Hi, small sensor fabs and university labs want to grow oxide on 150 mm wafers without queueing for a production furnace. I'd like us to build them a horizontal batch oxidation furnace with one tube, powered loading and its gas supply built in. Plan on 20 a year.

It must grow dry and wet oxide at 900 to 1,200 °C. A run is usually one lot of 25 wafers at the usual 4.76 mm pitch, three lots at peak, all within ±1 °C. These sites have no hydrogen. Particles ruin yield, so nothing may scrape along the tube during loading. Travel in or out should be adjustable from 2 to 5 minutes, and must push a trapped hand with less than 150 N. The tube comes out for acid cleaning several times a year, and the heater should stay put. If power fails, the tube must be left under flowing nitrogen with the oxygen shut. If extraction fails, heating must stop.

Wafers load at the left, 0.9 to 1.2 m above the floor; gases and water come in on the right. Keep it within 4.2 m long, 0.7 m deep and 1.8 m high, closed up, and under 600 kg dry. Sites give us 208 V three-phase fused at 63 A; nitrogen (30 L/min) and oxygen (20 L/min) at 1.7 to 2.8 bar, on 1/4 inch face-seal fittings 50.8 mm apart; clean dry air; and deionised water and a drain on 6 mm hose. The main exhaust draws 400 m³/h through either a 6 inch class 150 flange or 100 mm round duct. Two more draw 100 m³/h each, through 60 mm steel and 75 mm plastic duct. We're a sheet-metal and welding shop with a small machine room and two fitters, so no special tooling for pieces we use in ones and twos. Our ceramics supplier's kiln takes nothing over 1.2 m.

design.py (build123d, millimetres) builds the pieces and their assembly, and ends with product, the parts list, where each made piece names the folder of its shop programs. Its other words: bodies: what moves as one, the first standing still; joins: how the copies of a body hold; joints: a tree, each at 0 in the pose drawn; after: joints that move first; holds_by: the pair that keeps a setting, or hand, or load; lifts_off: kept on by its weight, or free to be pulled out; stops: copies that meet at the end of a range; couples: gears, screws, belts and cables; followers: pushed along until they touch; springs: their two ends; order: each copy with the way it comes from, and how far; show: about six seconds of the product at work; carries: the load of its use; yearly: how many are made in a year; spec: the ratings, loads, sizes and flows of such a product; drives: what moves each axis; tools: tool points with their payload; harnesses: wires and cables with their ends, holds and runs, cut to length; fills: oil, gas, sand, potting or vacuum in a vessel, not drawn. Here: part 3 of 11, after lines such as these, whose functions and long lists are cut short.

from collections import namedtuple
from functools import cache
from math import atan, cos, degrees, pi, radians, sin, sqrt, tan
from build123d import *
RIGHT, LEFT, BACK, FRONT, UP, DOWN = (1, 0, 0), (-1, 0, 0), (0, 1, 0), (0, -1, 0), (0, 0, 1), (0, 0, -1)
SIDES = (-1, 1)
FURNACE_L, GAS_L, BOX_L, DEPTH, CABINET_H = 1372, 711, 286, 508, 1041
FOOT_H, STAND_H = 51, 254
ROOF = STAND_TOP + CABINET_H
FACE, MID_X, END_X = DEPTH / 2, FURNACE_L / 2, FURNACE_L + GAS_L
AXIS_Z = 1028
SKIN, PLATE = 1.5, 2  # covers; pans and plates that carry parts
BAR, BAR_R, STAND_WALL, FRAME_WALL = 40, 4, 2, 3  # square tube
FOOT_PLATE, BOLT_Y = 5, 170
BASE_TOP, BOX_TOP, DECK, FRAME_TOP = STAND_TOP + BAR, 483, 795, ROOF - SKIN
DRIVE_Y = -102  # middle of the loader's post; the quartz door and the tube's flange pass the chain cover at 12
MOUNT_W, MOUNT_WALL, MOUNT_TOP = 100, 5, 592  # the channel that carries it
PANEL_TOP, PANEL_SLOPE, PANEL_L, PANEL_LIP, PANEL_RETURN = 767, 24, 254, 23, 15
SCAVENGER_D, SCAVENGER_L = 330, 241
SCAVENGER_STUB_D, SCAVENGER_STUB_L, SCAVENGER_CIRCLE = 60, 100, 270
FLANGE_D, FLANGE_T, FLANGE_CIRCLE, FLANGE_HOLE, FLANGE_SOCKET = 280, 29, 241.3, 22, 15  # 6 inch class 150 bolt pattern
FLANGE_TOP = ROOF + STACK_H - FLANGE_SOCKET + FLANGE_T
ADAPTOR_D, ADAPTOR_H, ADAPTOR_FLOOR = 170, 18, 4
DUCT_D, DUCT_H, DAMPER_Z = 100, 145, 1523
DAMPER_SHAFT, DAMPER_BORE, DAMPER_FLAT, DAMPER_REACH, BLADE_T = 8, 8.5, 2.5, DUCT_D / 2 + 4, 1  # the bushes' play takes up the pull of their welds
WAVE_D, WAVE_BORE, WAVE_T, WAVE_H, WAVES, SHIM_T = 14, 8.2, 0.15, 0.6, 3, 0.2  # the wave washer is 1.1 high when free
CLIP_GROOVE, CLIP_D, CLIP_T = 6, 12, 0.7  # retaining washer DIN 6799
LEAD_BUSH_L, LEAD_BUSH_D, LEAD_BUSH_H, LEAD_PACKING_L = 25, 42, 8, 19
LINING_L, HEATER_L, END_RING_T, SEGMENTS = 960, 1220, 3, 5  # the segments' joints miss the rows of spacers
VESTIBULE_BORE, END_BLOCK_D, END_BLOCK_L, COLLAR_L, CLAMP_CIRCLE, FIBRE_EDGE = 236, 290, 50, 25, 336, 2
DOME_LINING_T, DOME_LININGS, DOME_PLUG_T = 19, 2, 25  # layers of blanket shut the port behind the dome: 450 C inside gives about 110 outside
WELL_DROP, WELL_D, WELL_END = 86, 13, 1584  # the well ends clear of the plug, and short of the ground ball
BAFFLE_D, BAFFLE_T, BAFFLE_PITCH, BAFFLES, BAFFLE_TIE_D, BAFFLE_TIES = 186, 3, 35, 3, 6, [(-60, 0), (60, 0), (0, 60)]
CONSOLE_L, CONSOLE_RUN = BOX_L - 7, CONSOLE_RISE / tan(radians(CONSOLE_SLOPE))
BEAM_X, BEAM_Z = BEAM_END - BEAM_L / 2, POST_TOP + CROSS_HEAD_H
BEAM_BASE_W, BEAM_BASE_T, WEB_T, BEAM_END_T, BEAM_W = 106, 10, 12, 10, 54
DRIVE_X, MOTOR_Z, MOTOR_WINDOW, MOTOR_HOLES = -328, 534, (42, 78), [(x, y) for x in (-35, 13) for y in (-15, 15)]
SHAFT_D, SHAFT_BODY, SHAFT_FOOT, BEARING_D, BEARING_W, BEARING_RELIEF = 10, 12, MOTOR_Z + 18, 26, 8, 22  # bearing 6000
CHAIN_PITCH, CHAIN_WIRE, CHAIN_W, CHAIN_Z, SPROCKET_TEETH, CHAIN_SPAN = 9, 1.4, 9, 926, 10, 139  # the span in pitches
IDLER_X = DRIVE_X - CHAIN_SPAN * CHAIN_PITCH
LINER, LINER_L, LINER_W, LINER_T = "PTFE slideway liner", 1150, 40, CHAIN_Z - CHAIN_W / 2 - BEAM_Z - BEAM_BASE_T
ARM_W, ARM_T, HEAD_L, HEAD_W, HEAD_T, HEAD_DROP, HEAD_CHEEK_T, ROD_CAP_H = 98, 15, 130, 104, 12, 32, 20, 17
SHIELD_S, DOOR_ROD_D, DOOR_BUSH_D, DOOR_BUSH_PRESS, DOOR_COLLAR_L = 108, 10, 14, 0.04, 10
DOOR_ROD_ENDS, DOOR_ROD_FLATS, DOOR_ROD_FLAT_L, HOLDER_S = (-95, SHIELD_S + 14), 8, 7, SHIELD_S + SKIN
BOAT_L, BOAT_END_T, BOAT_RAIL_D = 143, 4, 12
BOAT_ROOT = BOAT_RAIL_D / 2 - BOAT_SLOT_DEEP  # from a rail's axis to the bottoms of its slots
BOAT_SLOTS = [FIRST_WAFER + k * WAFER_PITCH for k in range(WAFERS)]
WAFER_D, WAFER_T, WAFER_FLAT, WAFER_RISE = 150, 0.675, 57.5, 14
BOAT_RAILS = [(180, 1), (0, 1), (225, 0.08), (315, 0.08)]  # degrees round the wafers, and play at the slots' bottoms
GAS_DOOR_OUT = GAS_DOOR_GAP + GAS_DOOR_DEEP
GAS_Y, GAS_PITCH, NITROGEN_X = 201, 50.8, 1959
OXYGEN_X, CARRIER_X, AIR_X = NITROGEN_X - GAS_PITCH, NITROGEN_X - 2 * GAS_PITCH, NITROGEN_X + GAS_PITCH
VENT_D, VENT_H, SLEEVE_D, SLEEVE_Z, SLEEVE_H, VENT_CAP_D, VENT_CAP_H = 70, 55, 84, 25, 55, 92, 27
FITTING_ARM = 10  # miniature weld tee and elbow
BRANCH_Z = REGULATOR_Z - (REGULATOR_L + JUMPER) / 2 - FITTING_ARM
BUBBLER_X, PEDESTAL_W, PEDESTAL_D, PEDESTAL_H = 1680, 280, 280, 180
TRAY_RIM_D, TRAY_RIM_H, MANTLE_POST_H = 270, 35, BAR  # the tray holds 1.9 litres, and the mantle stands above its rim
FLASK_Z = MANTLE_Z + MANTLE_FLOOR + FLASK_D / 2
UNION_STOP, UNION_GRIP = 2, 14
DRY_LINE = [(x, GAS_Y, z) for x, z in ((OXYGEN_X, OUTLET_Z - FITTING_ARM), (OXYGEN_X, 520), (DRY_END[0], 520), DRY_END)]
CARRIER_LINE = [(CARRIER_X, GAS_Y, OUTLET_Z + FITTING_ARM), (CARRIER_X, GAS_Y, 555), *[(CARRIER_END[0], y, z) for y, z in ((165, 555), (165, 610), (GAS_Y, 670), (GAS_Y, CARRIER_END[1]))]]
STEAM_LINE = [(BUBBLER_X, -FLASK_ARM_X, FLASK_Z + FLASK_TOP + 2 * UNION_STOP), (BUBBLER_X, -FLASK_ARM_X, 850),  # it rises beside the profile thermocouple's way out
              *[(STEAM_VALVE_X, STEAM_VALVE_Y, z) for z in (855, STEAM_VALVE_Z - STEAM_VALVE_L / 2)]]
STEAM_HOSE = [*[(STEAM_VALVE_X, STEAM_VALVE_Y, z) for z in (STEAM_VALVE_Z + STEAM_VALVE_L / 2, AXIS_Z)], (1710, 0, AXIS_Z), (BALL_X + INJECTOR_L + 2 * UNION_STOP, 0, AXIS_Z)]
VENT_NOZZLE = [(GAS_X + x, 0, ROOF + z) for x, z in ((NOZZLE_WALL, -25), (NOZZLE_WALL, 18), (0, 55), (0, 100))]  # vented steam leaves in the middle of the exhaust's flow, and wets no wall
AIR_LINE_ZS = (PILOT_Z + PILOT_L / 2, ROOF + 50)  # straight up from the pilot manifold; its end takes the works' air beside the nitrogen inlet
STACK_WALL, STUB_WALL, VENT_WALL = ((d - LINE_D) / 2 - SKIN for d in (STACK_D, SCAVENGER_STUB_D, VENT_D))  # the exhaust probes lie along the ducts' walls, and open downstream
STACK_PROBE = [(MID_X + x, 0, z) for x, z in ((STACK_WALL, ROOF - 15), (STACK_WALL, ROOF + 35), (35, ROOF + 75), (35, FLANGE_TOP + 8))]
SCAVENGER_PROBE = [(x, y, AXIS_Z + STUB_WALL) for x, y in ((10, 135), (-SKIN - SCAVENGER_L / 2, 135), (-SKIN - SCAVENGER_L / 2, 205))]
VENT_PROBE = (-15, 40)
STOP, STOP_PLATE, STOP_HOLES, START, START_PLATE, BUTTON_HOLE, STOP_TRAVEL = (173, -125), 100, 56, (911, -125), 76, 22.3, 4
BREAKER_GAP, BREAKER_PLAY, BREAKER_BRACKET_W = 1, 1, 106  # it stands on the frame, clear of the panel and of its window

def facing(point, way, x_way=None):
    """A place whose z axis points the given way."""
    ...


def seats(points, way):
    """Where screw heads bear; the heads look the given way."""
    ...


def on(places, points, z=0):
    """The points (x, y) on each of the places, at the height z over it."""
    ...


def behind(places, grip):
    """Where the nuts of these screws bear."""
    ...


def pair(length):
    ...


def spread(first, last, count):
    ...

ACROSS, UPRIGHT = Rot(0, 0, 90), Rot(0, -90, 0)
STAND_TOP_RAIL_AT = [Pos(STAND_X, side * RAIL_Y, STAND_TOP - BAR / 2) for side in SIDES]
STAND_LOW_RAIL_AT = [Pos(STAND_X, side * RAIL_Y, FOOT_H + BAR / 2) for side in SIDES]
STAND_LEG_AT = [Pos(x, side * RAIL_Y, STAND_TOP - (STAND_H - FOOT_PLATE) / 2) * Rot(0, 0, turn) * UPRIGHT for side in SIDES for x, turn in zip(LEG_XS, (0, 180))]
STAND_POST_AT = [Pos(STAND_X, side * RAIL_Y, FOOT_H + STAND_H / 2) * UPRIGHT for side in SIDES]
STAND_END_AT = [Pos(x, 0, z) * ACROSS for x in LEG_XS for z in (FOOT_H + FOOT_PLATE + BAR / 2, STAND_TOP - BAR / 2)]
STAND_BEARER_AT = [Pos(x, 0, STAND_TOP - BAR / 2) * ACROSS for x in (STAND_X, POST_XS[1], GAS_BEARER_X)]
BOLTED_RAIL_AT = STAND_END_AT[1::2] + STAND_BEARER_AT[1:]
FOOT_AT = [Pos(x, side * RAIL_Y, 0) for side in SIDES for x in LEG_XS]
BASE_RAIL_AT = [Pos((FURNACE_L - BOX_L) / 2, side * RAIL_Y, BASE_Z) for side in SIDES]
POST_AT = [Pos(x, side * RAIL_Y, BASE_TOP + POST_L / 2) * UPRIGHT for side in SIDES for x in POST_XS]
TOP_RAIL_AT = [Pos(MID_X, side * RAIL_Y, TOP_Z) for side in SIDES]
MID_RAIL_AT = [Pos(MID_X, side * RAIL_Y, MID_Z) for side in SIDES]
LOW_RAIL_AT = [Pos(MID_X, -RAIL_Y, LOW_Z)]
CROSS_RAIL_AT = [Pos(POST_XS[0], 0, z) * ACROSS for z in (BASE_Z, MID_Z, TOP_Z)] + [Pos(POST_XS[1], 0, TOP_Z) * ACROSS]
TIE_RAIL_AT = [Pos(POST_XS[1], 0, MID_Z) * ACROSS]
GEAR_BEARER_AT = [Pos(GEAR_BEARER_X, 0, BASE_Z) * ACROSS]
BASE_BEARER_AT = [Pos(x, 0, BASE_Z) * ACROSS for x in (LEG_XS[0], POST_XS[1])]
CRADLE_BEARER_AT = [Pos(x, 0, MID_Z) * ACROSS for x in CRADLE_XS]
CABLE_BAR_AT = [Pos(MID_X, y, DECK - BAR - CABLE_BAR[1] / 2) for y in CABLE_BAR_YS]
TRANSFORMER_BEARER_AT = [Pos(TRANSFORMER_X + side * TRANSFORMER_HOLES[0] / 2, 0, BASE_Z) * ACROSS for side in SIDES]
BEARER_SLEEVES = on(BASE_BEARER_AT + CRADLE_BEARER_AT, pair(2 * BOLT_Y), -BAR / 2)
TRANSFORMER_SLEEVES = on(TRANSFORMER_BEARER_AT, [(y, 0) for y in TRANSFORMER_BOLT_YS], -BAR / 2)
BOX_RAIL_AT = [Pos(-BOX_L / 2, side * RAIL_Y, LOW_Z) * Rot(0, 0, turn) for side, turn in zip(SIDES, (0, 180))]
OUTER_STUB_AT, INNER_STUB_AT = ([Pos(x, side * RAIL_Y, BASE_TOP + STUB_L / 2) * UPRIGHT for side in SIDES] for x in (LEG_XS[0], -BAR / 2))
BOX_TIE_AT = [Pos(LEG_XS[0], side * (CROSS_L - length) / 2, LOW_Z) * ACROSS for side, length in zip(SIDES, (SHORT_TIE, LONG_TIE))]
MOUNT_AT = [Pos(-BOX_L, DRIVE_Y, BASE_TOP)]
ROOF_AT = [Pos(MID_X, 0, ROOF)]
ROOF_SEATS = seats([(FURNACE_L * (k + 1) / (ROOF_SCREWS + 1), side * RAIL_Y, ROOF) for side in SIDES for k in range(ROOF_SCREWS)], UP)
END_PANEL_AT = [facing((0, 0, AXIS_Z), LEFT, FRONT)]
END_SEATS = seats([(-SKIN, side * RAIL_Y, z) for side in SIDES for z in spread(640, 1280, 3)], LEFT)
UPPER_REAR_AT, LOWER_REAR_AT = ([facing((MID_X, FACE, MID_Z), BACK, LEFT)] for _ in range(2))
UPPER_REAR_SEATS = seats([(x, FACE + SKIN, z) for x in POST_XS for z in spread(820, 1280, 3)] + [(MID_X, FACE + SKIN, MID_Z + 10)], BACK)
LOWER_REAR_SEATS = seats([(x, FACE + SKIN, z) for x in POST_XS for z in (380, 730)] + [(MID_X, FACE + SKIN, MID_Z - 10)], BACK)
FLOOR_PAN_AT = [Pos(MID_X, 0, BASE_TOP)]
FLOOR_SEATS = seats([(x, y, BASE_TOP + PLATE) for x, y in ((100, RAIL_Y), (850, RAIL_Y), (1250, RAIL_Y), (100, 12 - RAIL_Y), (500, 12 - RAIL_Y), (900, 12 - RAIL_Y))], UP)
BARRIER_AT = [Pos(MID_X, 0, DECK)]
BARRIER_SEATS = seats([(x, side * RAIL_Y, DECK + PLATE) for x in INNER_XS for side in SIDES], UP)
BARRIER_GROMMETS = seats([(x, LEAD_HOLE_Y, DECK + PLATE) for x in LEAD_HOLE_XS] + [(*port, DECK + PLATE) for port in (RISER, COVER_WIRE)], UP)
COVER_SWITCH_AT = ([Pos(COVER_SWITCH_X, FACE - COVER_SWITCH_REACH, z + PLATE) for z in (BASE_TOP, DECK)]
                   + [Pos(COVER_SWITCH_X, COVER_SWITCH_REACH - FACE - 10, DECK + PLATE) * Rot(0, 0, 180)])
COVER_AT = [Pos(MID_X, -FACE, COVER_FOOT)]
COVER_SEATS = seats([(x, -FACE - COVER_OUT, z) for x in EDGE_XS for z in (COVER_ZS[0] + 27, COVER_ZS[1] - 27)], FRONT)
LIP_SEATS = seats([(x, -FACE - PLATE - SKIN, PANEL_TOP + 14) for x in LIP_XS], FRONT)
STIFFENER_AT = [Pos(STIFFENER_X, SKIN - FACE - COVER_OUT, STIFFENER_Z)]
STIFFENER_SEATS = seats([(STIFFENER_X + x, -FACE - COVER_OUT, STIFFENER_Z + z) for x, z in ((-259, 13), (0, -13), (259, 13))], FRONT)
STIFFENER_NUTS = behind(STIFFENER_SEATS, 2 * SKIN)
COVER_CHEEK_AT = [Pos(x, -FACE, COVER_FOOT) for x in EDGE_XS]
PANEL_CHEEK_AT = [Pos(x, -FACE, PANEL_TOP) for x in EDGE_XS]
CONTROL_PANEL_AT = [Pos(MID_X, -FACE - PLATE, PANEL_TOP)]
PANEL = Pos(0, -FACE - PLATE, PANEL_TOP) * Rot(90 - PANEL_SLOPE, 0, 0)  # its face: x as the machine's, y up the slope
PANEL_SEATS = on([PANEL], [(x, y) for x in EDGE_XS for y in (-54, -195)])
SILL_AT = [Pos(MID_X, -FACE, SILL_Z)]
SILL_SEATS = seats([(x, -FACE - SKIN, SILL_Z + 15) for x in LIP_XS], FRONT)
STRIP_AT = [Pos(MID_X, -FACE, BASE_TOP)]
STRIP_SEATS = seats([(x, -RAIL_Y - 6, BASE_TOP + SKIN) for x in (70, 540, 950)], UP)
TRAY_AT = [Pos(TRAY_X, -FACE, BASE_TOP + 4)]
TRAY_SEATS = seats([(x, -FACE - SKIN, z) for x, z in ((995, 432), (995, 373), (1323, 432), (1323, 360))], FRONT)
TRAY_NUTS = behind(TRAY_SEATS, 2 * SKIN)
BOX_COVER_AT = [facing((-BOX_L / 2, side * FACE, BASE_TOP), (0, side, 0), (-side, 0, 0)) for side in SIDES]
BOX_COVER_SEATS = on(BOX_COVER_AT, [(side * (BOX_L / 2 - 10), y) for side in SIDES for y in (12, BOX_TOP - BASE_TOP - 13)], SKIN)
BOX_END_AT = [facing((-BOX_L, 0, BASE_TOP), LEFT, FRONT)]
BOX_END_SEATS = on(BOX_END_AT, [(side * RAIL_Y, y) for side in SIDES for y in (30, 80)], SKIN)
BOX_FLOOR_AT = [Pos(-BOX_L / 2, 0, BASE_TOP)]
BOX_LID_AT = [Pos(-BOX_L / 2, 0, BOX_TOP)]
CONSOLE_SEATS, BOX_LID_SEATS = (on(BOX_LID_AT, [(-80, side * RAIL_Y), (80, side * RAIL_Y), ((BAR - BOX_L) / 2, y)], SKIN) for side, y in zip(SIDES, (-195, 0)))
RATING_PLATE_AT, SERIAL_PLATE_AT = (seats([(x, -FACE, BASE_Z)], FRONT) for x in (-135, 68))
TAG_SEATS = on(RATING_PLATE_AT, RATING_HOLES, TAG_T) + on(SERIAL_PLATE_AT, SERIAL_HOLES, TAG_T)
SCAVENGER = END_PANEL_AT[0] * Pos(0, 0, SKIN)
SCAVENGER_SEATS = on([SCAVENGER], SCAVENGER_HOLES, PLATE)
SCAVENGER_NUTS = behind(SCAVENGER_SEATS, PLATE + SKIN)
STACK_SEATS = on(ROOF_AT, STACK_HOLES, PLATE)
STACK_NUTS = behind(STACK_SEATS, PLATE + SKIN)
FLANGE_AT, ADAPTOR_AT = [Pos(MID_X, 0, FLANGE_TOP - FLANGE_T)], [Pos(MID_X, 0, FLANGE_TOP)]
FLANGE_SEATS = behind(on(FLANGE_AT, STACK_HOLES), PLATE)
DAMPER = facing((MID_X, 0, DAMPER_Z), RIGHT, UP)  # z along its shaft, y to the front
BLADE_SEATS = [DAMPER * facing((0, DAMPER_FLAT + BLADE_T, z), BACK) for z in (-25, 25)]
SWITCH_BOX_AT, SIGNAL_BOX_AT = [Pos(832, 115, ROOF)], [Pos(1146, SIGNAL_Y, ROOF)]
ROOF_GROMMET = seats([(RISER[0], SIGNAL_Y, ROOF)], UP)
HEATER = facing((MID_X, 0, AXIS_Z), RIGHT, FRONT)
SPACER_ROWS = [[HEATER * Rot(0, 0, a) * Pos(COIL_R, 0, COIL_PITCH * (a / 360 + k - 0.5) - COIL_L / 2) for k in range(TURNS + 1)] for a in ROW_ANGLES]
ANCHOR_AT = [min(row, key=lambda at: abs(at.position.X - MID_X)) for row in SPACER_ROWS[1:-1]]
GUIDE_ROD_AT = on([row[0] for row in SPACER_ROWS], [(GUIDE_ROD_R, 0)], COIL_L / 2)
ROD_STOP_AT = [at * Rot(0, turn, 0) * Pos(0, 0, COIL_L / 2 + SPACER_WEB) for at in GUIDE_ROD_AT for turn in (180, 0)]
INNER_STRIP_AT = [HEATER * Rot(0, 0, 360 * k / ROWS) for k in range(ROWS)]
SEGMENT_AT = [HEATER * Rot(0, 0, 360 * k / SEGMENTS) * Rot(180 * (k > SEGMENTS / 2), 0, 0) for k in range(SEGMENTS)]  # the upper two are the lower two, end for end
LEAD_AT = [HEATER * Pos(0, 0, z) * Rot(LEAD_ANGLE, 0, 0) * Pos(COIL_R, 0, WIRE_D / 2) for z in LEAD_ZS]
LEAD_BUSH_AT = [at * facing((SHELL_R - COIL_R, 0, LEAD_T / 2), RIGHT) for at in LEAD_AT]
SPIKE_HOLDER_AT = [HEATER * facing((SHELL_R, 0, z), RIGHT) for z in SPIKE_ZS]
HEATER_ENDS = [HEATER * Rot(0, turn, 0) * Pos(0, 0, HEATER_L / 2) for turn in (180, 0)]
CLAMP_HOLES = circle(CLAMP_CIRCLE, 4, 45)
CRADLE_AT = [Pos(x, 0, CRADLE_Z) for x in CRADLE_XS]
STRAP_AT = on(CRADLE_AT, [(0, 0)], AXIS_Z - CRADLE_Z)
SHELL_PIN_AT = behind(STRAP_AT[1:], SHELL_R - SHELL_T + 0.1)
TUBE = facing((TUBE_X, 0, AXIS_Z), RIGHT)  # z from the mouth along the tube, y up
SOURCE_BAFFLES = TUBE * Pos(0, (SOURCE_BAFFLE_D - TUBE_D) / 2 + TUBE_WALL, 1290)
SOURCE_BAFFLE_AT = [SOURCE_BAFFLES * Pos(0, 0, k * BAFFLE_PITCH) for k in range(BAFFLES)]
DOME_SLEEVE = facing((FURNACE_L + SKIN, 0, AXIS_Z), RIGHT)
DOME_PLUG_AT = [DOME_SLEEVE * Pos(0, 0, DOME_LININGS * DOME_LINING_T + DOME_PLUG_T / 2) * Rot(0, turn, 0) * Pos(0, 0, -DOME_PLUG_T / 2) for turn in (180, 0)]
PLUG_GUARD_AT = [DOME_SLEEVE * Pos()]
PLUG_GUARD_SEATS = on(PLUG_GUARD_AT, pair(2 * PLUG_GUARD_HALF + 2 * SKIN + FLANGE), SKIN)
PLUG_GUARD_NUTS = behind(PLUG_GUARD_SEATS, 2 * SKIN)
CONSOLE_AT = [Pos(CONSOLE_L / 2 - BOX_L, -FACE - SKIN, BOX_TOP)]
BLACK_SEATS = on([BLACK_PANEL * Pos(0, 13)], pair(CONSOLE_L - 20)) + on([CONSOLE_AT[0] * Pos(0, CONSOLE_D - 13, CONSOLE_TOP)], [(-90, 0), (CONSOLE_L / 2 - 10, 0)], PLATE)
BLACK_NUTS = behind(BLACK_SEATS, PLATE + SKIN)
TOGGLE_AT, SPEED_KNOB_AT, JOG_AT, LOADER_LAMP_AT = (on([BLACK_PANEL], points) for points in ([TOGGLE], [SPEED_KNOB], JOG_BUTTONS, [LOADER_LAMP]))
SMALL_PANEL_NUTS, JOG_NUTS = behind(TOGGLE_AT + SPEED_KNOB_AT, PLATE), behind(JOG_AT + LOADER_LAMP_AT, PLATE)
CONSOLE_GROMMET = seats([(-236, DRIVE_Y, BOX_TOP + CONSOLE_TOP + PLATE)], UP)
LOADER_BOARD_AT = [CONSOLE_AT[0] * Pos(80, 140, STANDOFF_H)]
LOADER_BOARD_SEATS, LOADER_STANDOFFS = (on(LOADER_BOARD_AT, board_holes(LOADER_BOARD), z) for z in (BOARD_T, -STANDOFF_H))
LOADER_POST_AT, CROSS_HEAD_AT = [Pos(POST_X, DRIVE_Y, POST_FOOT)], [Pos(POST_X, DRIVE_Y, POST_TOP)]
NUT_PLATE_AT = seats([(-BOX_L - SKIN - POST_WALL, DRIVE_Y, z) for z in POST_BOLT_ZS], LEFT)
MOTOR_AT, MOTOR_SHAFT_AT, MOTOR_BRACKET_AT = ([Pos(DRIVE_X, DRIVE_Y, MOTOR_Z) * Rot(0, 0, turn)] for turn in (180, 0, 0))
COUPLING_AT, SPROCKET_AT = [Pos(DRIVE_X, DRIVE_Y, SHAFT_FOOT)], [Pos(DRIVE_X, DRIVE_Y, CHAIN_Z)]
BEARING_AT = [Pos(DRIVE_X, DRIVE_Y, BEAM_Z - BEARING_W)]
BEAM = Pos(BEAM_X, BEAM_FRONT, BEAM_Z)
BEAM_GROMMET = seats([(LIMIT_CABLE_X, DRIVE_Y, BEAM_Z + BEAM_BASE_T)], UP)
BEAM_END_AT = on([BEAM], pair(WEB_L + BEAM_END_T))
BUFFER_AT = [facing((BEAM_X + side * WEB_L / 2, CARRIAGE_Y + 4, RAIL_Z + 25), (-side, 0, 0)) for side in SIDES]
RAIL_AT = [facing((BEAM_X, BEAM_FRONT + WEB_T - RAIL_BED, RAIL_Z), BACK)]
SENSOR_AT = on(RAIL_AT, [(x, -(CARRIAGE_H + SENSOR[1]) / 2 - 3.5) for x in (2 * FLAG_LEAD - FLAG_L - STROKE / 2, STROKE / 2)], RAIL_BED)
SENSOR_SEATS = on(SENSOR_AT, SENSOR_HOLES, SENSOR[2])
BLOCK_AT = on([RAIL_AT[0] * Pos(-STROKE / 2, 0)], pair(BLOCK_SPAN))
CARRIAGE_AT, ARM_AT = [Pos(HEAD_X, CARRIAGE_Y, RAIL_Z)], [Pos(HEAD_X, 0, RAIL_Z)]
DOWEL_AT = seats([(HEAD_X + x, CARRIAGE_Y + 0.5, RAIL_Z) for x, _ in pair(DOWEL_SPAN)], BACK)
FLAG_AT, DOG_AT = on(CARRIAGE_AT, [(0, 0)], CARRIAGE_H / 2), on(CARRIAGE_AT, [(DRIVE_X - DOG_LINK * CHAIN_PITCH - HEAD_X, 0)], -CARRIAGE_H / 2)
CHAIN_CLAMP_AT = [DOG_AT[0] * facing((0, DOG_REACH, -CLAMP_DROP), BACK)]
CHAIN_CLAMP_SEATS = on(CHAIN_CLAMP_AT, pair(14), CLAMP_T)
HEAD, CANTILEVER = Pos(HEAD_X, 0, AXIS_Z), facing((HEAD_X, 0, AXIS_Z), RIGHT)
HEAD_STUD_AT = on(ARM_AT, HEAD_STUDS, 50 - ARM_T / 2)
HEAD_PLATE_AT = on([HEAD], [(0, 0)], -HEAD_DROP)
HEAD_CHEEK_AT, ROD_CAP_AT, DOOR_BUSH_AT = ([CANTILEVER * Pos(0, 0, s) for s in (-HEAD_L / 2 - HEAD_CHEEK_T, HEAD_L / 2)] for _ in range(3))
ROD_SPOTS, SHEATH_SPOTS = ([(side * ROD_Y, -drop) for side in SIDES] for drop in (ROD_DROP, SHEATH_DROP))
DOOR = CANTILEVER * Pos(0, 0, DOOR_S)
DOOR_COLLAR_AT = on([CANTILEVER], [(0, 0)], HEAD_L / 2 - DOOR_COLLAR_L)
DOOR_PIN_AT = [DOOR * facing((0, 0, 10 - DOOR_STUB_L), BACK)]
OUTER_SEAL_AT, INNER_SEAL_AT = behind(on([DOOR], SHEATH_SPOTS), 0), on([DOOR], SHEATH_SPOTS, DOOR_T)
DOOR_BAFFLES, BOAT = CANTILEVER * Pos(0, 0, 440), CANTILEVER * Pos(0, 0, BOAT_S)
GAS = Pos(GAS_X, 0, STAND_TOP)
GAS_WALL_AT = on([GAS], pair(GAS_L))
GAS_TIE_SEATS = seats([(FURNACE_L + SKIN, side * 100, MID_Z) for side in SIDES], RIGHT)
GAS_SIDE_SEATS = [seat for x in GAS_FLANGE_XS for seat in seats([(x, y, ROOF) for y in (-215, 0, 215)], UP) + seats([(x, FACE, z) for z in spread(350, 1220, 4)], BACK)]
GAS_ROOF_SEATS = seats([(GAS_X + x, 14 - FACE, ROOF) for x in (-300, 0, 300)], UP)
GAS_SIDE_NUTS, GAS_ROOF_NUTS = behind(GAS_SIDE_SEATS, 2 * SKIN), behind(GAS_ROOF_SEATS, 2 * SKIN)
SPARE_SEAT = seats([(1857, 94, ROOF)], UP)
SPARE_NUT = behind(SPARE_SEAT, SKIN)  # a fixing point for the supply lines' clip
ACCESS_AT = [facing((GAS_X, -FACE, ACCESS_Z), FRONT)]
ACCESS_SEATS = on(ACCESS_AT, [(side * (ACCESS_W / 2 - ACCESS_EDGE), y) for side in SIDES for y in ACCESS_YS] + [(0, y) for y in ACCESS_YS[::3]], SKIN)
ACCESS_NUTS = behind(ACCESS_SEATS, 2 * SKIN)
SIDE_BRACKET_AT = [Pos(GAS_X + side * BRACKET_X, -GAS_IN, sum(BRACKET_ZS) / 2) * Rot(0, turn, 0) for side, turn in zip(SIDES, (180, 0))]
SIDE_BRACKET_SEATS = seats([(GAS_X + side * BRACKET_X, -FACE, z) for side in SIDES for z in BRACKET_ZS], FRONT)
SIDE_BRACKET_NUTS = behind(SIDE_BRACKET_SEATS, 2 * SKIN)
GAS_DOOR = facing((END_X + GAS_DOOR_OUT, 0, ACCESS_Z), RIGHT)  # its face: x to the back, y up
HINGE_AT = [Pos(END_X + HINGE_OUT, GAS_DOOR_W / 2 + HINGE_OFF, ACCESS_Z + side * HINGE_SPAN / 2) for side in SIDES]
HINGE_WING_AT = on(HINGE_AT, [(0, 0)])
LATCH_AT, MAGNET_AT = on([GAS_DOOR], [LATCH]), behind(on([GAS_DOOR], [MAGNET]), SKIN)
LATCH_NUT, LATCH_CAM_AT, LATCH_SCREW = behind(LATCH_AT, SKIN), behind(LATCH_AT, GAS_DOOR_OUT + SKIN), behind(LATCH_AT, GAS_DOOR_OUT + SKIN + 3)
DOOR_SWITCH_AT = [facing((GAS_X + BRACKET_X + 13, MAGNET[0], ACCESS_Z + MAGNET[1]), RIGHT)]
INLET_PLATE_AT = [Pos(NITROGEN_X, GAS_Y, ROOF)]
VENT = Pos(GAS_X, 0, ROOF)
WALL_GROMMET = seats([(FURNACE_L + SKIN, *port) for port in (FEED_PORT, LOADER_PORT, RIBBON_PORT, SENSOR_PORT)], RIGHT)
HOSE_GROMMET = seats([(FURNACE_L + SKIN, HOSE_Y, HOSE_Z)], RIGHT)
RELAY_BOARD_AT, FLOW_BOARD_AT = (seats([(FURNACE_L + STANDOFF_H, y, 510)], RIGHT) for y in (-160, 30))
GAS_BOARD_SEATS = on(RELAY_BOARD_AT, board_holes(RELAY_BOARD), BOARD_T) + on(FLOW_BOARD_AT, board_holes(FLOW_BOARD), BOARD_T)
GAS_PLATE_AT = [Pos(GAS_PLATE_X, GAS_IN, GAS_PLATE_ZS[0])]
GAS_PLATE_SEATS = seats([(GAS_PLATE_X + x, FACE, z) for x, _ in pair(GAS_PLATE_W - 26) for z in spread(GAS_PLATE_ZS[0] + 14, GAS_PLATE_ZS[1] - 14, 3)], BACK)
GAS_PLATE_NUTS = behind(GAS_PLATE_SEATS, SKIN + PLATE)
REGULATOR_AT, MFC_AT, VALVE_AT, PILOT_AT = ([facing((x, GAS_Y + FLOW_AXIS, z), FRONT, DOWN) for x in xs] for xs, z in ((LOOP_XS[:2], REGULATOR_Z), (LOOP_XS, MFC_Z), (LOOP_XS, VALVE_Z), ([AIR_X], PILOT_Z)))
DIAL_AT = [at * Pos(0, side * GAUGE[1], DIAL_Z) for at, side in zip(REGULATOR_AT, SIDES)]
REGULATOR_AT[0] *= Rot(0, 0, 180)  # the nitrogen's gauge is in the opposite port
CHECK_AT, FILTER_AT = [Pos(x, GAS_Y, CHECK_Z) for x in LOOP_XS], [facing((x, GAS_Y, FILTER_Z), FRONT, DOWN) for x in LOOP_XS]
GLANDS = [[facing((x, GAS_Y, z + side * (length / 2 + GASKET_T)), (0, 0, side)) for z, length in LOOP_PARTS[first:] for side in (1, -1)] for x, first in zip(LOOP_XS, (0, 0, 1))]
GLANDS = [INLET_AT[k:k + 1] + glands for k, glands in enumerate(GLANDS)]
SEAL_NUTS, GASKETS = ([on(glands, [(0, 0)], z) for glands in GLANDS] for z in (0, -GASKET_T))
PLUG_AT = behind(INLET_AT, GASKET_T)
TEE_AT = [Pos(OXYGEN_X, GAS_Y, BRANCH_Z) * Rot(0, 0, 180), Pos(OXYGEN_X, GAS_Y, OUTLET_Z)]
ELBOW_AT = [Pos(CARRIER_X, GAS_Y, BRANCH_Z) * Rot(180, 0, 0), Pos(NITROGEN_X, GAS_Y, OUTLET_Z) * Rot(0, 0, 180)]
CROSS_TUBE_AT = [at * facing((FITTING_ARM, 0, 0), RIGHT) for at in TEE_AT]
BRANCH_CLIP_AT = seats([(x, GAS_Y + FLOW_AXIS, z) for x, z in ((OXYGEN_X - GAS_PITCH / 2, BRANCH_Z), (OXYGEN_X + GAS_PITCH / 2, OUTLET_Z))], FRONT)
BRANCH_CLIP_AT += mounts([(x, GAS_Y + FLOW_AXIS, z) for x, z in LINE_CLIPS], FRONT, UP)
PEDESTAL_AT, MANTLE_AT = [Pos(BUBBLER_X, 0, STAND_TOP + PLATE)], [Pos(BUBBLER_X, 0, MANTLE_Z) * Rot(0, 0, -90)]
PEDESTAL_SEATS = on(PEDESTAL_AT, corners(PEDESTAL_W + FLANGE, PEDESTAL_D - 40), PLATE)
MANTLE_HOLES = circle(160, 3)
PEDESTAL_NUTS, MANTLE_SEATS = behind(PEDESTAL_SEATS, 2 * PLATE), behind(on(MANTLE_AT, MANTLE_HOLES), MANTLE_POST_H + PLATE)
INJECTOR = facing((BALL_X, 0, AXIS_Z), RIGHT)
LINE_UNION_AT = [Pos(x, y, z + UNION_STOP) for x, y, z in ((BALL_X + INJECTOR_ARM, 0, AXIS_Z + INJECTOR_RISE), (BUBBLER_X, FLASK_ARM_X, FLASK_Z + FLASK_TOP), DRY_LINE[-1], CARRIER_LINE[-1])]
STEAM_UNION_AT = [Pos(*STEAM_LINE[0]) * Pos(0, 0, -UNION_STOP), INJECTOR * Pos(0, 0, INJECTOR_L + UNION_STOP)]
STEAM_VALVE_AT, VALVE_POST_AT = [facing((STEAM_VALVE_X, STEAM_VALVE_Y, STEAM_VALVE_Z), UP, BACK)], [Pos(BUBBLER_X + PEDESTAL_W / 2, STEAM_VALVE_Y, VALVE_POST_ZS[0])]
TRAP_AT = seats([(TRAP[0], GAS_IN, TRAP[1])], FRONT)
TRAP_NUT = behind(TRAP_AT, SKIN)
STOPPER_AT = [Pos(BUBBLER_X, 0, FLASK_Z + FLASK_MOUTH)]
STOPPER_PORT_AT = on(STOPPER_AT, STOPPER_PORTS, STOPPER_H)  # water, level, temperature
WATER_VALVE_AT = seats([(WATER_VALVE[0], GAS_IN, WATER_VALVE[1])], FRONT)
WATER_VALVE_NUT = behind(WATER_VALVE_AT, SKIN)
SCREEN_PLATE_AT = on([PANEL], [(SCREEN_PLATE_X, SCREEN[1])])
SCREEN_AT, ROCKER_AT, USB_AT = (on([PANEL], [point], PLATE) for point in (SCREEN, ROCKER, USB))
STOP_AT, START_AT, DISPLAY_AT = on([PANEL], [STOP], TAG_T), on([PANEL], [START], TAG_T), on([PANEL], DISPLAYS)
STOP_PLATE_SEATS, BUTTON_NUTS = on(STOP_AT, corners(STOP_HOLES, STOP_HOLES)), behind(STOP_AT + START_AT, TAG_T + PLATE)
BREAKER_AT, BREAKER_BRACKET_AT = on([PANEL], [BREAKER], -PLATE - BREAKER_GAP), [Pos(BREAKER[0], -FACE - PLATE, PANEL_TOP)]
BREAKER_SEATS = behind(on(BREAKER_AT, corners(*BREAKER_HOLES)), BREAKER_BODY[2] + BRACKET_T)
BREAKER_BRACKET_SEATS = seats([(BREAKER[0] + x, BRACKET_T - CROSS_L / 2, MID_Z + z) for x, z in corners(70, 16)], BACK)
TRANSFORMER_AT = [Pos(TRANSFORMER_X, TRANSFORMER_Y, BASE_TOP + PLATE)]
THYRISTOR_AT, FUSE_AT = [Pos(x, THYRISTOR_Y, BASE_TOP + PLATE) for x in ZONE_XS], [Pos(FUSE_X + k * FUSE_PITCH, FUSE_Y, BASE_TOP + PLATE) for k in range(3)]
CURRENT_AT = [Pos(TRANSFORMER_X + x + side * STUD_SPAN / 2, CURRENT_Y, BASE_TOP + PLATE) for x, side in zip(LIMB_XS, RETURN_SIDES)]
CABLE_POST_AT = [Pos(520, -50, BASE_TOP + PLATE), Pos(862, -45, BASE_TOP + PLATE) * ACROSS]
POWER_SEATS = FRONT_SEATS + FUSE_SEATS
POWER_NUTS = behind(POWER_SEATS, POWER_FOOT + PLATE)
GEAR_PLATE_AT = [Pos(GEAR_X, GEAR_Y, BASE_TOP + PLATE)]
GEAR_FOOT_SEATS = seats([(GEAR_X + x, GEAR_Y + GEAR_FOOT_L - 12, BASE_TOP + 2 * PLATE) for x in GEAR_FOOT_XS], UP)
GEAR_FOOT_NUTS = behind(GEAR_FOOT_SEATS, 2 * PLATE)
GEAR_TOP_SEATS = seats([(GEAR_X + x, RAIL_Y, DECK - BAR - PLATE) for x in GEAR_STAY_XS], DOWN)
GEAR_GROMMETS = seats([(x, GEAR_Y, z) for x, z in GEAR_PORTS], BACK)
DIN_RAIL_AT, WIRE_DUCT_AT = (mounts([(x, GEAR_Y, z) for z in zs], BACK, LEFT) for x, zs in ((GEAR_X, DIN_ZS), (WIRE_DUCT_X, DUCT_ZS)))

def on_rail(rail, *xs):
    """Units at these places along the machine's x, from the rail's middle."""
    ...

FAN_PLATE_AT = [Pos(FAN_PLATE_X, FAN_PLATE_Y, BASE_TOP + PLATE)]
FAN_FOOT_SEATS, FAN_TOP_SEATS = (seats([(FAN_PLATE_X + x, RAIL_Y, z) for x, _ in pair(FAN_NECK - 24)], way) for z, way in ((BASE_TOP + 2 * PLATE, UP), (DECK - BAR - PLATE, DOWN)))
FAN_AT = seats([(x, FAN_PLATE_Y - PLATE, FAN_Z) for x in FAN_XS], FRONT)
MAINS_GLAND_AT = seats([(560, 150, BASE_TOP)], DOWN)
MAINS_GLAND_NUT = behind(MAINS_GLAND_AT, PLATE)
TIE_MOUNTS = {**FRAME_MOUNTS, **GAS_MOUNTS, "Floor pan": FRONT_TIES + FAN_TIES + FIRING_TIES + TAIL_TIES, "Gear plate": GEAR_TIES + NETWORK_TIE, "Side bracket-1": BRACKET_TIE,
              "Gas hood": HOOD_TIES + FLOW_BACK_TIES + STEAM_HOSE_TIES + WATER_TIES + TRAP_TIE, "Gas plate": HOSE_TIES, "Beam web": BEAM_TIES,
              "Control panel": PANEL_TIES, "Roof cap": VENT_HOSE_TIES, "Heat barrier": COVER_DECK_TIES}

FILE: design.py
# The M5 screws of all covers and plates, and the clinch nuts that take them in sheet
COVER_SCREWS = (ROOF_SEATS + END_SEATS + UPPER_REAR_SEATS + LOWER_REAR_SEATS + FLOOR_SEATS + BARRIER_SEATS + COVER_SEATS + LIP_SEATS + STIFFENER_SEATS + PANEL_SEATS
                + SILL_SEATS + STRIP_SEATS + TRAY_SEATS + BOX_COVER_SEATS + BOX_END_SEATS + BOX_LID_SEATS + CONSOLE_SEATS + BLACK_SEATS
                + SCAVENGER_SEATS + STACK_SEATS + FLANGE_SEATS + GAS_TIE_SEATS + GAS_SIDE_SEATS + GAS_ROOF_SEATS + ACCESS_SEATS + SIDE_BRACKET_SEATS + LATCH_SCREW
                + GAS_PLATE_SEATS + PEDESTAL_SEATS + BREAKER_BRACKET_SEATS + BREAKER_SEATS + POWER_SEATS + GEAR_FOOT_SEATS + GEAR_TOP_SEATS + SPARE_SEAT + FAN_FOOT_SEATS + FAN_TOP_SEATS + PLUG_GUARD_SEATS)
CLINCH_NUTS = (STIFFENER_NUTS + TRAY_NUTS + SCAVENGER_NUTS + STACK_NUTS + BLACK_NUTS + GAS_SIDE_NUTS + GAS_ROOF_NUTS + ACCESS_NUTS + SIDE_BRACKET_NUTS
               + GAS_PLATE_NUTS + PEDESTAL_NUTS + POWER_NUTS + SPARE_NUT + GEAR_FOOT_NUTS + PLUG_GUARD_NUTS)

# Every copy of every piece
PLACES = {
    # Stand and frame
    "Stand top rail": STAND_TOP_RAIL_AT,
    "Stand low rail": STAND_LOW_RAIL_AT,
    "Stand leg": STAND_LEG_AT,
    "Stand post": STAND_POST_AT,
    "Stand cross rail": BOLTED_RAIL_AT,
    "Stand tie rail": STAND_END_AT[0::2] + STAND_BEARER_AT[:1],
    "Stand sleeve": on(BOLTED_RAIL_AT, pair(2 * BOLT_Y), -BAR / 2),
    "Foot plate": on(FOOT_AT, [(0, 0)], FOOT_H),
    "Weld nut": on(FOOT_AT, [(0, 0)], FOOT_H + FOOT_PLATE),
    "Levelling foot": FOOT_AT,
    "Front base rail": BASE_RAIL_AT[:1],
    "Rear base rail": BASE_RAIL_AT[1:],
    "Front left post": POST_AT[0:1],
    "Front right post": POST_AT[1:2],
    "Rear left post": POST_AT[2:3],
    "Rear right post": POST_AT[3:4],
    "Top rail": TOP_RAIL_AT,
    "Front mid rail": MID_RAIL_AT[:1],
    "Rear mid rail": MID_RAIL_AT[1:],

    "Low rail": LOW_RAIL_AT,
    "Cross rail": CROSS_RAIL_AT + GEAR_BEARER_AT,
    "Tie rail": TIE_RAIL_AT,
    "Bearer": BASE_BEARER_AT + CRADLE_BEARER_AT,
    "Transformer bearer": TRANSFORMER_BEARER_AT,
    "Frame sleeve": BEARER_SLEEVES + TRANSFORMER_SLEEVES,
    "Cable bar": CABLE_BAR_AT,
    "Box rail": BOX_RAIL_AT,
    "Outer stub": OUTER_STUB_AT,
    "Inner stub": INNER_STUB_AT,
    "Short box tie": BOX_TIE_AT[:1],
    "Long box tie": BOX_TIE_AT[1:],
    "Post mount": MOUNT_AT,
    "Mount rib": on(MOUNT_AT, [(0, 0)], MOUNT_TOP - BASE_TOP),
    # Covers
    "Roof cap": ROOF_AT,
    "End panel": END_PANEL_AT,
    "Upper rear panel": UPPER_REAR_AT,
    "Lower rear panel": LOWER_REAR_AT,
    "Floor pan": FLOOR_PAN_AT,
    "Heat barrier": BARRIER_AT,
    "Heater cover": COVER_AT,
    "Cover switch": COVER_SWITCH_AT,
    "Cover stiffener": STIFFENER_AT,
    "Cover cheek": COVER_CHEEK_AT,
    "Panel cheek": PANEL_CHEEK_AT,
    "Control panel": CONTROL_PANEL_AT,
    "Panel sill": SILL_AT,
    "Bottom strip": STRIP_AT,
    "Cable tray": TRAY_AT,
    "Box cover": BOX_COVER_AT,
    "Box end": BOX_END_AT,
    "Box floor": BOX_FLOOR_AT,
    "Box lid": BOX_LID_AT,
    "Rating plate": RATING_PLATE_AT,
    "Serial plate": SERIAL_PLATE_AT,
    "Screen tag": [facing((412, -FACE - PLATE - SKIN, PANEL_TOP + 12), FRONT)],
    # Scavenger, stack and roof
    "Scavenger barrel": [SCAVENGER * Pos()],
    "Scavenger back": [SCAVENGER * Pos()],
    "Scavenger front": [SCAVENGER * Pos(0, 0, SCAVENGER_L - PLATE)],
    "Scavenger stub": [SCAVENGER * facing((SCAVENGER_STUB_L - FACE, 0, SCAVENGER_L / 2), LEFT)],
    "Stack pipe": [Pos(MID_X, 0, ROOF)],
    "Stack foot": [Pos(MID_X, 0, ROOF), FLANGE_AT[0] * Pos(0, 0, -PLATE)],
    "Stack flange": FLANGE_AT,
    "Flange plug": [FLANGE_AT[0] * facing((-FLANGE_CIRCLE / 2, 0, 0), DOWN)],
    "Duct adaptor": ADAPTOR_AT,
    "Damper duct": [Pos(MID_X, 0, FLANGE_TOP + ADAPTOR_FLOOR) * ACROSS],
    "Damper bush": [DAMPER * Rot(0, turn, 0) * Pos(0, 0, DUCT_D / 2) for turn in (180, 0)],
    "Damper shaft": [DAMPER * Pos()],
    "Damper clip": [DAMPER * Pos(0, 0, -DAMPER_REACH - CLIP_T)],
    "Damper blade": [DAMPER * facing((0, DAMPER_FLAT, 0), BACK)],
    "Damper knob": [DAMPER * Pos(0, 0, DAMPER_REACH + WAVE_H + SHIM_T)],
    "Wave washer": [DAMPER * Pos(0, 0, DAMPER_REACH)],
    "Knob shim": [DAMPER * Pos(0, 0, DAMPER_REACH + WAVE_H)],
    "Exhaust switch": SWITCH_BOX_AT,
    "Stack probe": [Pos(*STACK_PROBE[0])],
    "Scavenger probe": [Pos(*SCAVENGER_PROBE[0])],
    "Vent probe": [VENT * Pos(-VENT_WALL, 0, VENT_PROBE[0])],
    "Signal box": SIGNAL_BOX_AT,
    "Roof grommet": ROOF_GROMMET,
    # Heater and tube
    "End coil": [HEATER * Rot(turn, 0, 0) for turn in (0, 180)],
    "Centre coil": [HEATER * Pos()],
    "Power lead": LEAD_AT,
    "First spacer": [row[0] for row in SPACER_ROWS],
    "Coil spacer": [at for row in SPACER_ROWS for at in row[1:-1] if not any(at is anchor for anchor in ANCHOR_AT)],
    "Anchor spacer": ANCHOR_AT,
    "Last spacer": [row[-1] for row in SPACER_ROWS],
    "Guide rod": GUIDE_ROD_AT,
    "Rod stop": ROD_STOP_AT,
    "Front inner strip": INNER_STRIP_AT[:1],
    "Inner strip": INNER_STRIP_AT[1:],
    "Front outer segment": SEGMENT_AT[:1],
    "Outer segment": SEGMENT_AT[1::3],
    "Rear outer segment": SEGMENT_AT[2:4],
    "Heater shell": [HEATER * Pos()],
    "Shell strip": [HEATER * Pos()],
    "Lead bush": LEAD_BUSH_AT,
    "Lead packing": on(LEAD_BUSH_AT, [(0, 0)], LEAD_BUSH_H - LEAD_PACKING_L),
    "Spike holder": SPIKE_HOLDER_AT,
    "Spike thermocouple": on(SPIKE_HOLDER_AT, [(0, 0)]),
    "Vestibule": on(HEATER_ENDS, [(0, 0)], -END_RING_T),
    "End block": on(HEATER_ENDS, [(0, 0)], -END_RING_T - END_BLOCK_L),
    "End ring": on(HEATER_ENDS, [(0, 0)], -END_RING_T),
    "Soft collar": on(HEATER_ENDS, [(0, 0)], -END_RING_T),
    "Collar spacer": on(HEATER_ENDS, CLAMP_HOLES),
    "Collar ring": on(HEATER_ENDS, [(0, 0)], COLLAR_L - END_RING_T),
    "Heater cradle": CRADLE_AT,
    "Heater strap": STRAP_AT,
    "Shell pin": SHELL_PIN_AT,
    "Barrier grommet": BARRIER_GROMMETS + GEAR_GROMMETS,
    "Process tube": [TUBE * Pos()],
    "Mouth collar": seats([(0, 0, AXIS_Z)], RIGHT),
    "Dome collar": seats([(FURNACE_L, 0, AXIS_Z)], LEFT),
    "Dome sleeve": [DOME_SLEEVE * Pos()],
    "Dome lining": [DOME_SLEEVE * Pos(0, 0, k * DOME_LINING_T) for k in range(DOME_LININGS)],
    "Dome plug": DOME_PLUG_AT,
    "Plug guard": PLUG_GUARD_AT,
    "Profile thermocouple": [TUBE * Pos(0, -WELL_DROP, WELL_END)],
    "Well fitting": [TUBE * Pos(0, -WELL_DROP, WELL_END + UNION_STOP)],
    "Baffle": [DOOR_BAFFLES * Pos(0, 0, k * BAFFLE_PITCH) for k in range(BAFFLES)],
    "Source baffle": SOURCE_BAFFLE_AT,
    "Baffle tie": on([SOURCE_BAFFLES, DOOR_BAFFLES], BAFFLE_TIES),
    # Loader
    "Console": CONSOLE_AT,
    "Left console side": on(CONSOLE_AT, pair(CONSOLE_L + SKIN)[:1]),
    "Right console side": on(CONSOLE_AT, pair(CONSOLE_L + SKIN)[1:]),
    "Black panel": [CONSOLE_AT[0] * Pos()],
    "Toggle switch": TOGGLE_AT,
    "Speed potentiometer": SPEED_KNOB_AT,
    "In button": JOG_AT[:1],
    "Out button": JOG_AT[1:],
    "Loader lamp": LOADER_LAMP_AT,
    "Panel nut M12": SMALL_PANEL_NUTS,
    "Panel nut M16": JOG_NUTS + WATER_VALVE_NUT + TRAP_NUT,
    "Console grommet": CONSOLE_GROMMET,
    "Loader board": LOADER_BOARD_AT,
    "Loader post": LOADER_POST_AT,
    "Nut plate": NUT_PLATE_AT,
    "Cross head": CROSS_HEAD_AT,
    "Motor bracket": MOTOR_BRACKET_AT,
    "Worm gearbox": MOTOR_AT,
    "Loader motor": MOTOR_AT,
    "Motor tags": MOTOR_AT,
    "Gear motor shaft": MOTOR_SHAFT_AT,
    "Shaft coupling": COUPLING_AT,
    "Drive shaft": [Pos(DRIVE_X, DRIVE_Y, SHAFT_FOOT)],
    "Bearing outer ring": BEARING_AT,
    "Bearing inner ring": BEARING_AT,
    "Drive sprocket": SPROCKET_AT,
    "Idler sprocket": [Pos(IDLER_X, DRIVE_Y, CHAIN_Z)],
    "Idler pin": [Pos(IDLER_X, DRIVE_Y, BEAM_Z + BEAM_BASE_T)],
    "Ladder chain": [Pos(DRIVE_X, DRIVE_Y, CHAIN_Z)],
    "Chain liner": [Pos(IDLER_X + 25 + LINER_L / 2, DRIVE_Y, BEAM_Z + BEAM_BASE_T)],
    "Beam base": [BEAM * Pos()],
    "Beam grommet": behind(BEAM_GROMMET, 0),
    "Beam web": [BEAM * Pos()],
    "Beam end": BEAM_END_AT,
    "Beam cover": [BEAM * Pos()],
    "Chain cover": [BEAM * Pos()],
    "Rubber buffer": BUFFER_AT,
    "Limit switch": SENSOR_AT,
    "Linear rail": RAIL_AT,
    "Rail block": BLOCK_AT,
    "Carriage plate": CARRIAGE_AT,
    "Limit flag": FLAG_AT,
    "Chain dog": DOG_AT,
    "Chain clamp": CHAIN_CLAMP_AT,
    "Carriage arm": ARM_AT,
    "Arm dowel": DOWEL_AT,
    "Head stud": HEAD_STUD_AT,
    "Head plate": HEAD_PLATE_AT,
    "Head cheek": HEAD_CHEEK_AT,
    "Rod cap": ROD_CAP_AT,
    "Cantilever rod": on([CANTILEVER], ROD_SPOTS),
    "Rod shank": on([CANTILEVER], ROD_SPOTS),
    "Rod sheath": on([CANTILEVER], SHEATH_SPOTS),
    "Door bush": DOOR_BUSH_AT,
    "Door rod": [CANTILEVER * Pos()],
    "Door collar": DOOR_COLLAR_AT,
    "Door spring": [CANTILEVER * Pos(0, 0, -HEAD_L / 2)],
    "Outer door": [CANTILEVER * Pos(0, 0, SHIELD_S)],
    "Door holder": [CANTILEVER * Pos(0, 0, HOLDER_S)],
    "Door pin": on(DOOR_PIN_AT, [(0, 0)], -12),
    "Quartz door": [DOOR * Pos()],
    "Door stub": [DOOR * Pos()],
    "Door packing": on([DOOR], SHEATH_SPOTS),
    "Door seal": OUTER_SEAL_AT + INNER_SEAL_AT,
    "Boat end": [BOAT * Pos(0, 0, s) for s in (0, BOAT_L - BOAT_END_T)],
    "Boat rail": [BOAT * Pos(0, WAFER_RISE) * Rot(0, 0, angle) * Pos(WAFER_D / 2 + play + BOAT_ROOT, 0) for angle, play in BOAT_RAILS],
    "Wafer": [BOAT * Pos(0, WAFER_RISE, z) for z in BOAT_SLOTS],
    # Gas cabinet
    "Gas floor": [GAS * Pos()],
    "Gas front": [GAS * Pos()],
    "Gas left wall": GAS_WALL_AT[:1],
    "Gas right wall": GAS_WALL_AT[1:],
    "Gas hood": [GAS * Pos()],
    "Access plate": ACCESS_AT,
    "Side bracket": SIDE_BRACKET_AT,
    "Gas door": [GAS_DOOR * Pos()],
    "Gas door seal": [GAS_DOOR * Pos(0, 0, -GAS_DOOR_OUT)],
    "Hinge pin half": HINGE_AT,
    "Hinge door half": HINGE_WING_AT,
    "Latch housing": LATCH_AT,
    "Latch wing": LATCH_AT,
    "Latch cam": LATCH_CAM_AT,
    "Latch nut": LATCH_NUT,
    "Door switch": DOOR_SWITCH_AT,
    "Door magnet": MAGNET_AT,
    "Inlet plate": INLET_PLATE_AT,
    "Inlet tag": on(INLET_PLATE_AT, [(k * GAS_PITCH, 35) for k in (-1, 0, 1)]),
    "Vent pipe": [VENT * Pos()],
    "Vent sleeve": [VENT * Pos(0, 0, SLEEVE_Z)],
    "Vent cap": [VENT * Pos(0, 0, SLEEVE_Z + SLEEVE_H)],
    "Air line": [Pos(AIR_X, GAS_Y, AIR_LINE_ZS[0])],
    "Wall grommet": WALL_GROMMET,
    "Hose grommet": HOSE_GROMMET,
    "Relay board": RELAY_BOARD_AT,
    "Flow board": FLOW_BOARD_AT,
    # Gas loops and bubbler
    "Gas plate": GAS_PLATE_AT,
    "Regulator": REGULATOR_AT,
    "Regulator dial": DIAL_AT,
    "Check valve": CHECK_AT,
    "Gas filter": FILTER_AT,
    "Nitrogen controller": MFC_AT[:1],
    "Oxygen controller": MFC_AT[1:2],
    "Carrier controller": MFC_AT[2:],
    "Purge valve": VALVE_AT[:1],
    "Gas valve": VALVE_AT[1:],
    "Pilot manifold": PILOT_AT,
    "Seal gland": sum(GLANDS, []),
    "Seal nut": sum(SEAL_NUTS, []),
    "Seal gasket": sum(GASKETS, []),
    "Seal plug": PLUG_AT,
    "Weld tee": TEE_AT,
    "Weld elbow": ELBOW_AT,
    "Spool tube": [Pos(NITROGEN_X, GAS_Y, BRANCH_Z - FITTING_ARM)],
    "Cross tube": CROSS_TUBE_AT,
    "Branch clip": BRANCH_CLIP_AT,
    "Dry line": [Pos(*DRY_LINE[0])],
    "Carrier line": [Pos(*CARRIER_LINE[0])],
    "Pedestal": PEDESTAL_AT,
    "Tray rim": on(PEDESTAL_AT, [(0, 0)], PEDESTAL_H),
    "Mantle post": on(MANTLE_AT, MANTLE_HOLES, -MANTLE_POST_H),
    "Heating mantle": MANTLE_AT,
    "Bubbler flask": [Pos(BUBBLER_X, 0, FLASK_Z) * ACROSS],
    "Flask stopper": STOPPER_AT,
    "Fill nozzle": STOPPER_PORT_AT[:1],
    "Level probe": STOPPER_PORT_AT[1:2],
    "Water thermocouple": STOPPER_PORT_AT[2:],
    "Water valve": WATER_VALVE_AT,
    "Steam line": [Pos(*STEAM_LINE[0])],
    "Steam hose": [Pos(*STEAM_HOSE[0])],
    "Injector": [INJECTOR * Pos()],
    "Joint clamp": [INJECTOR * Pos()],
    "Line union": LINE_UNION_AT,
    "Steam union": STEAM_UNION_AT,
    "Vent union": [Pos(*VENT_NOZZLE[0]) * Pos(0, 0, -UNION_STOP)],
    "Steam valve": STEAM_VALVE_AT,
    "Valve post": VALVE_POST_AT,
    "Condensate trap": TRAP_AT,
    "Vent nozzle": [Pos(*VENT_NOZZLE[0])],
    "Trace heater": [Pos(*STEAM_LINE[0])],
    # Control panel and power bay
    "Screen plate": SCREEN_PLATE_AT,
    "Touch screen": SCREEN_AT,
    "Screen glass": SCREEN_AT,
    "Rocker switch": ROCKER_AT,
    "USB socket": USB_AT,
    "Bubbler display": DISPLAY_AT[:1],
    "Limit display": DISPLAY_AT[1:],
    "Display tag": on(DISPLAY_AT, [(0, 21)]),
    "Stop plate": on([PANEL], [STOP]),
    "Start plate": on([PANEL], [START]),
    "Breaker plate": on(BREAKER_AT, [(0, side * 49) for side in SIDES], BREAKER_GAP + PLATE),
    "Stop body": STOP_AT,
    "Stop head": STOP_AT,
    "Start button": START_AT,
    "Panel nut M22": BUTTON_NUTS,
    "Main breaker": BREAKER_AT,
    "Breaker handle": BREAKER_AT,
    "Breaker bracket": BREAKER_BRACKET_AT,

    "Transformer": TRANSFORMER_AT,
    "Transformer windings": TRANSFORMER_AT,
    "Thyristor unit": THYRISTOR_AT,
    "Zone fuse": FUSE_AT,
    "Current transformer": CURRENT_AT,
    "Cable post": CABLE_POST_AT,
    "Gear plate": GEAR_PLATE_AT,
    "DIN rail": DIN_RAIL_AT,
    "Wire duct": WIRE_DUCT_AT,
    "Duct cover": WIRE_DUCT_AT,
    "Contactor": on_rail(0, -265),
    "Control breaker": on_rail(0, -164),
    "Mantle breaker": on_rail(0, -128),
    "Mantle relay": on_rail(0, -97),
    "Power supply": on_rail(0, -64),
    "Safety relay": on_rail(0, -20),
    "Controller": on_rail(0, 70),
    "Temperature module": on_rail(0, 149, 195),
    "Analogue module": on_rail(0, 276),
    "Mains terminal": on_rail(1, -283),
    "Earth terminal": on_rail(1, -250, -233, 220),
    "Terminal strip": on_rail(1, *spread(-120, 60, 4)),
    "Tie mount": sum(TIE_MOUNTS.values(), []),
    "Fan plate": FAN_PLATE_AT,
    "Cabinet fan": FAN_AT,
    "Mains gland": MAINS_GLAND_AT,
    "Gland nut": MAINS_GLAND_NUT,
    # Fasteners
    "Button screw M3x6": TAG_SEATS + BLADE_SEATS + LOADER_BOARD_SEATS + GAS_BOARD_SEATS,
    "Button screw M3x10": CHAIN_CLAMP_SEATS,
    "Button screw M3x16": SENSOR_SEATS,
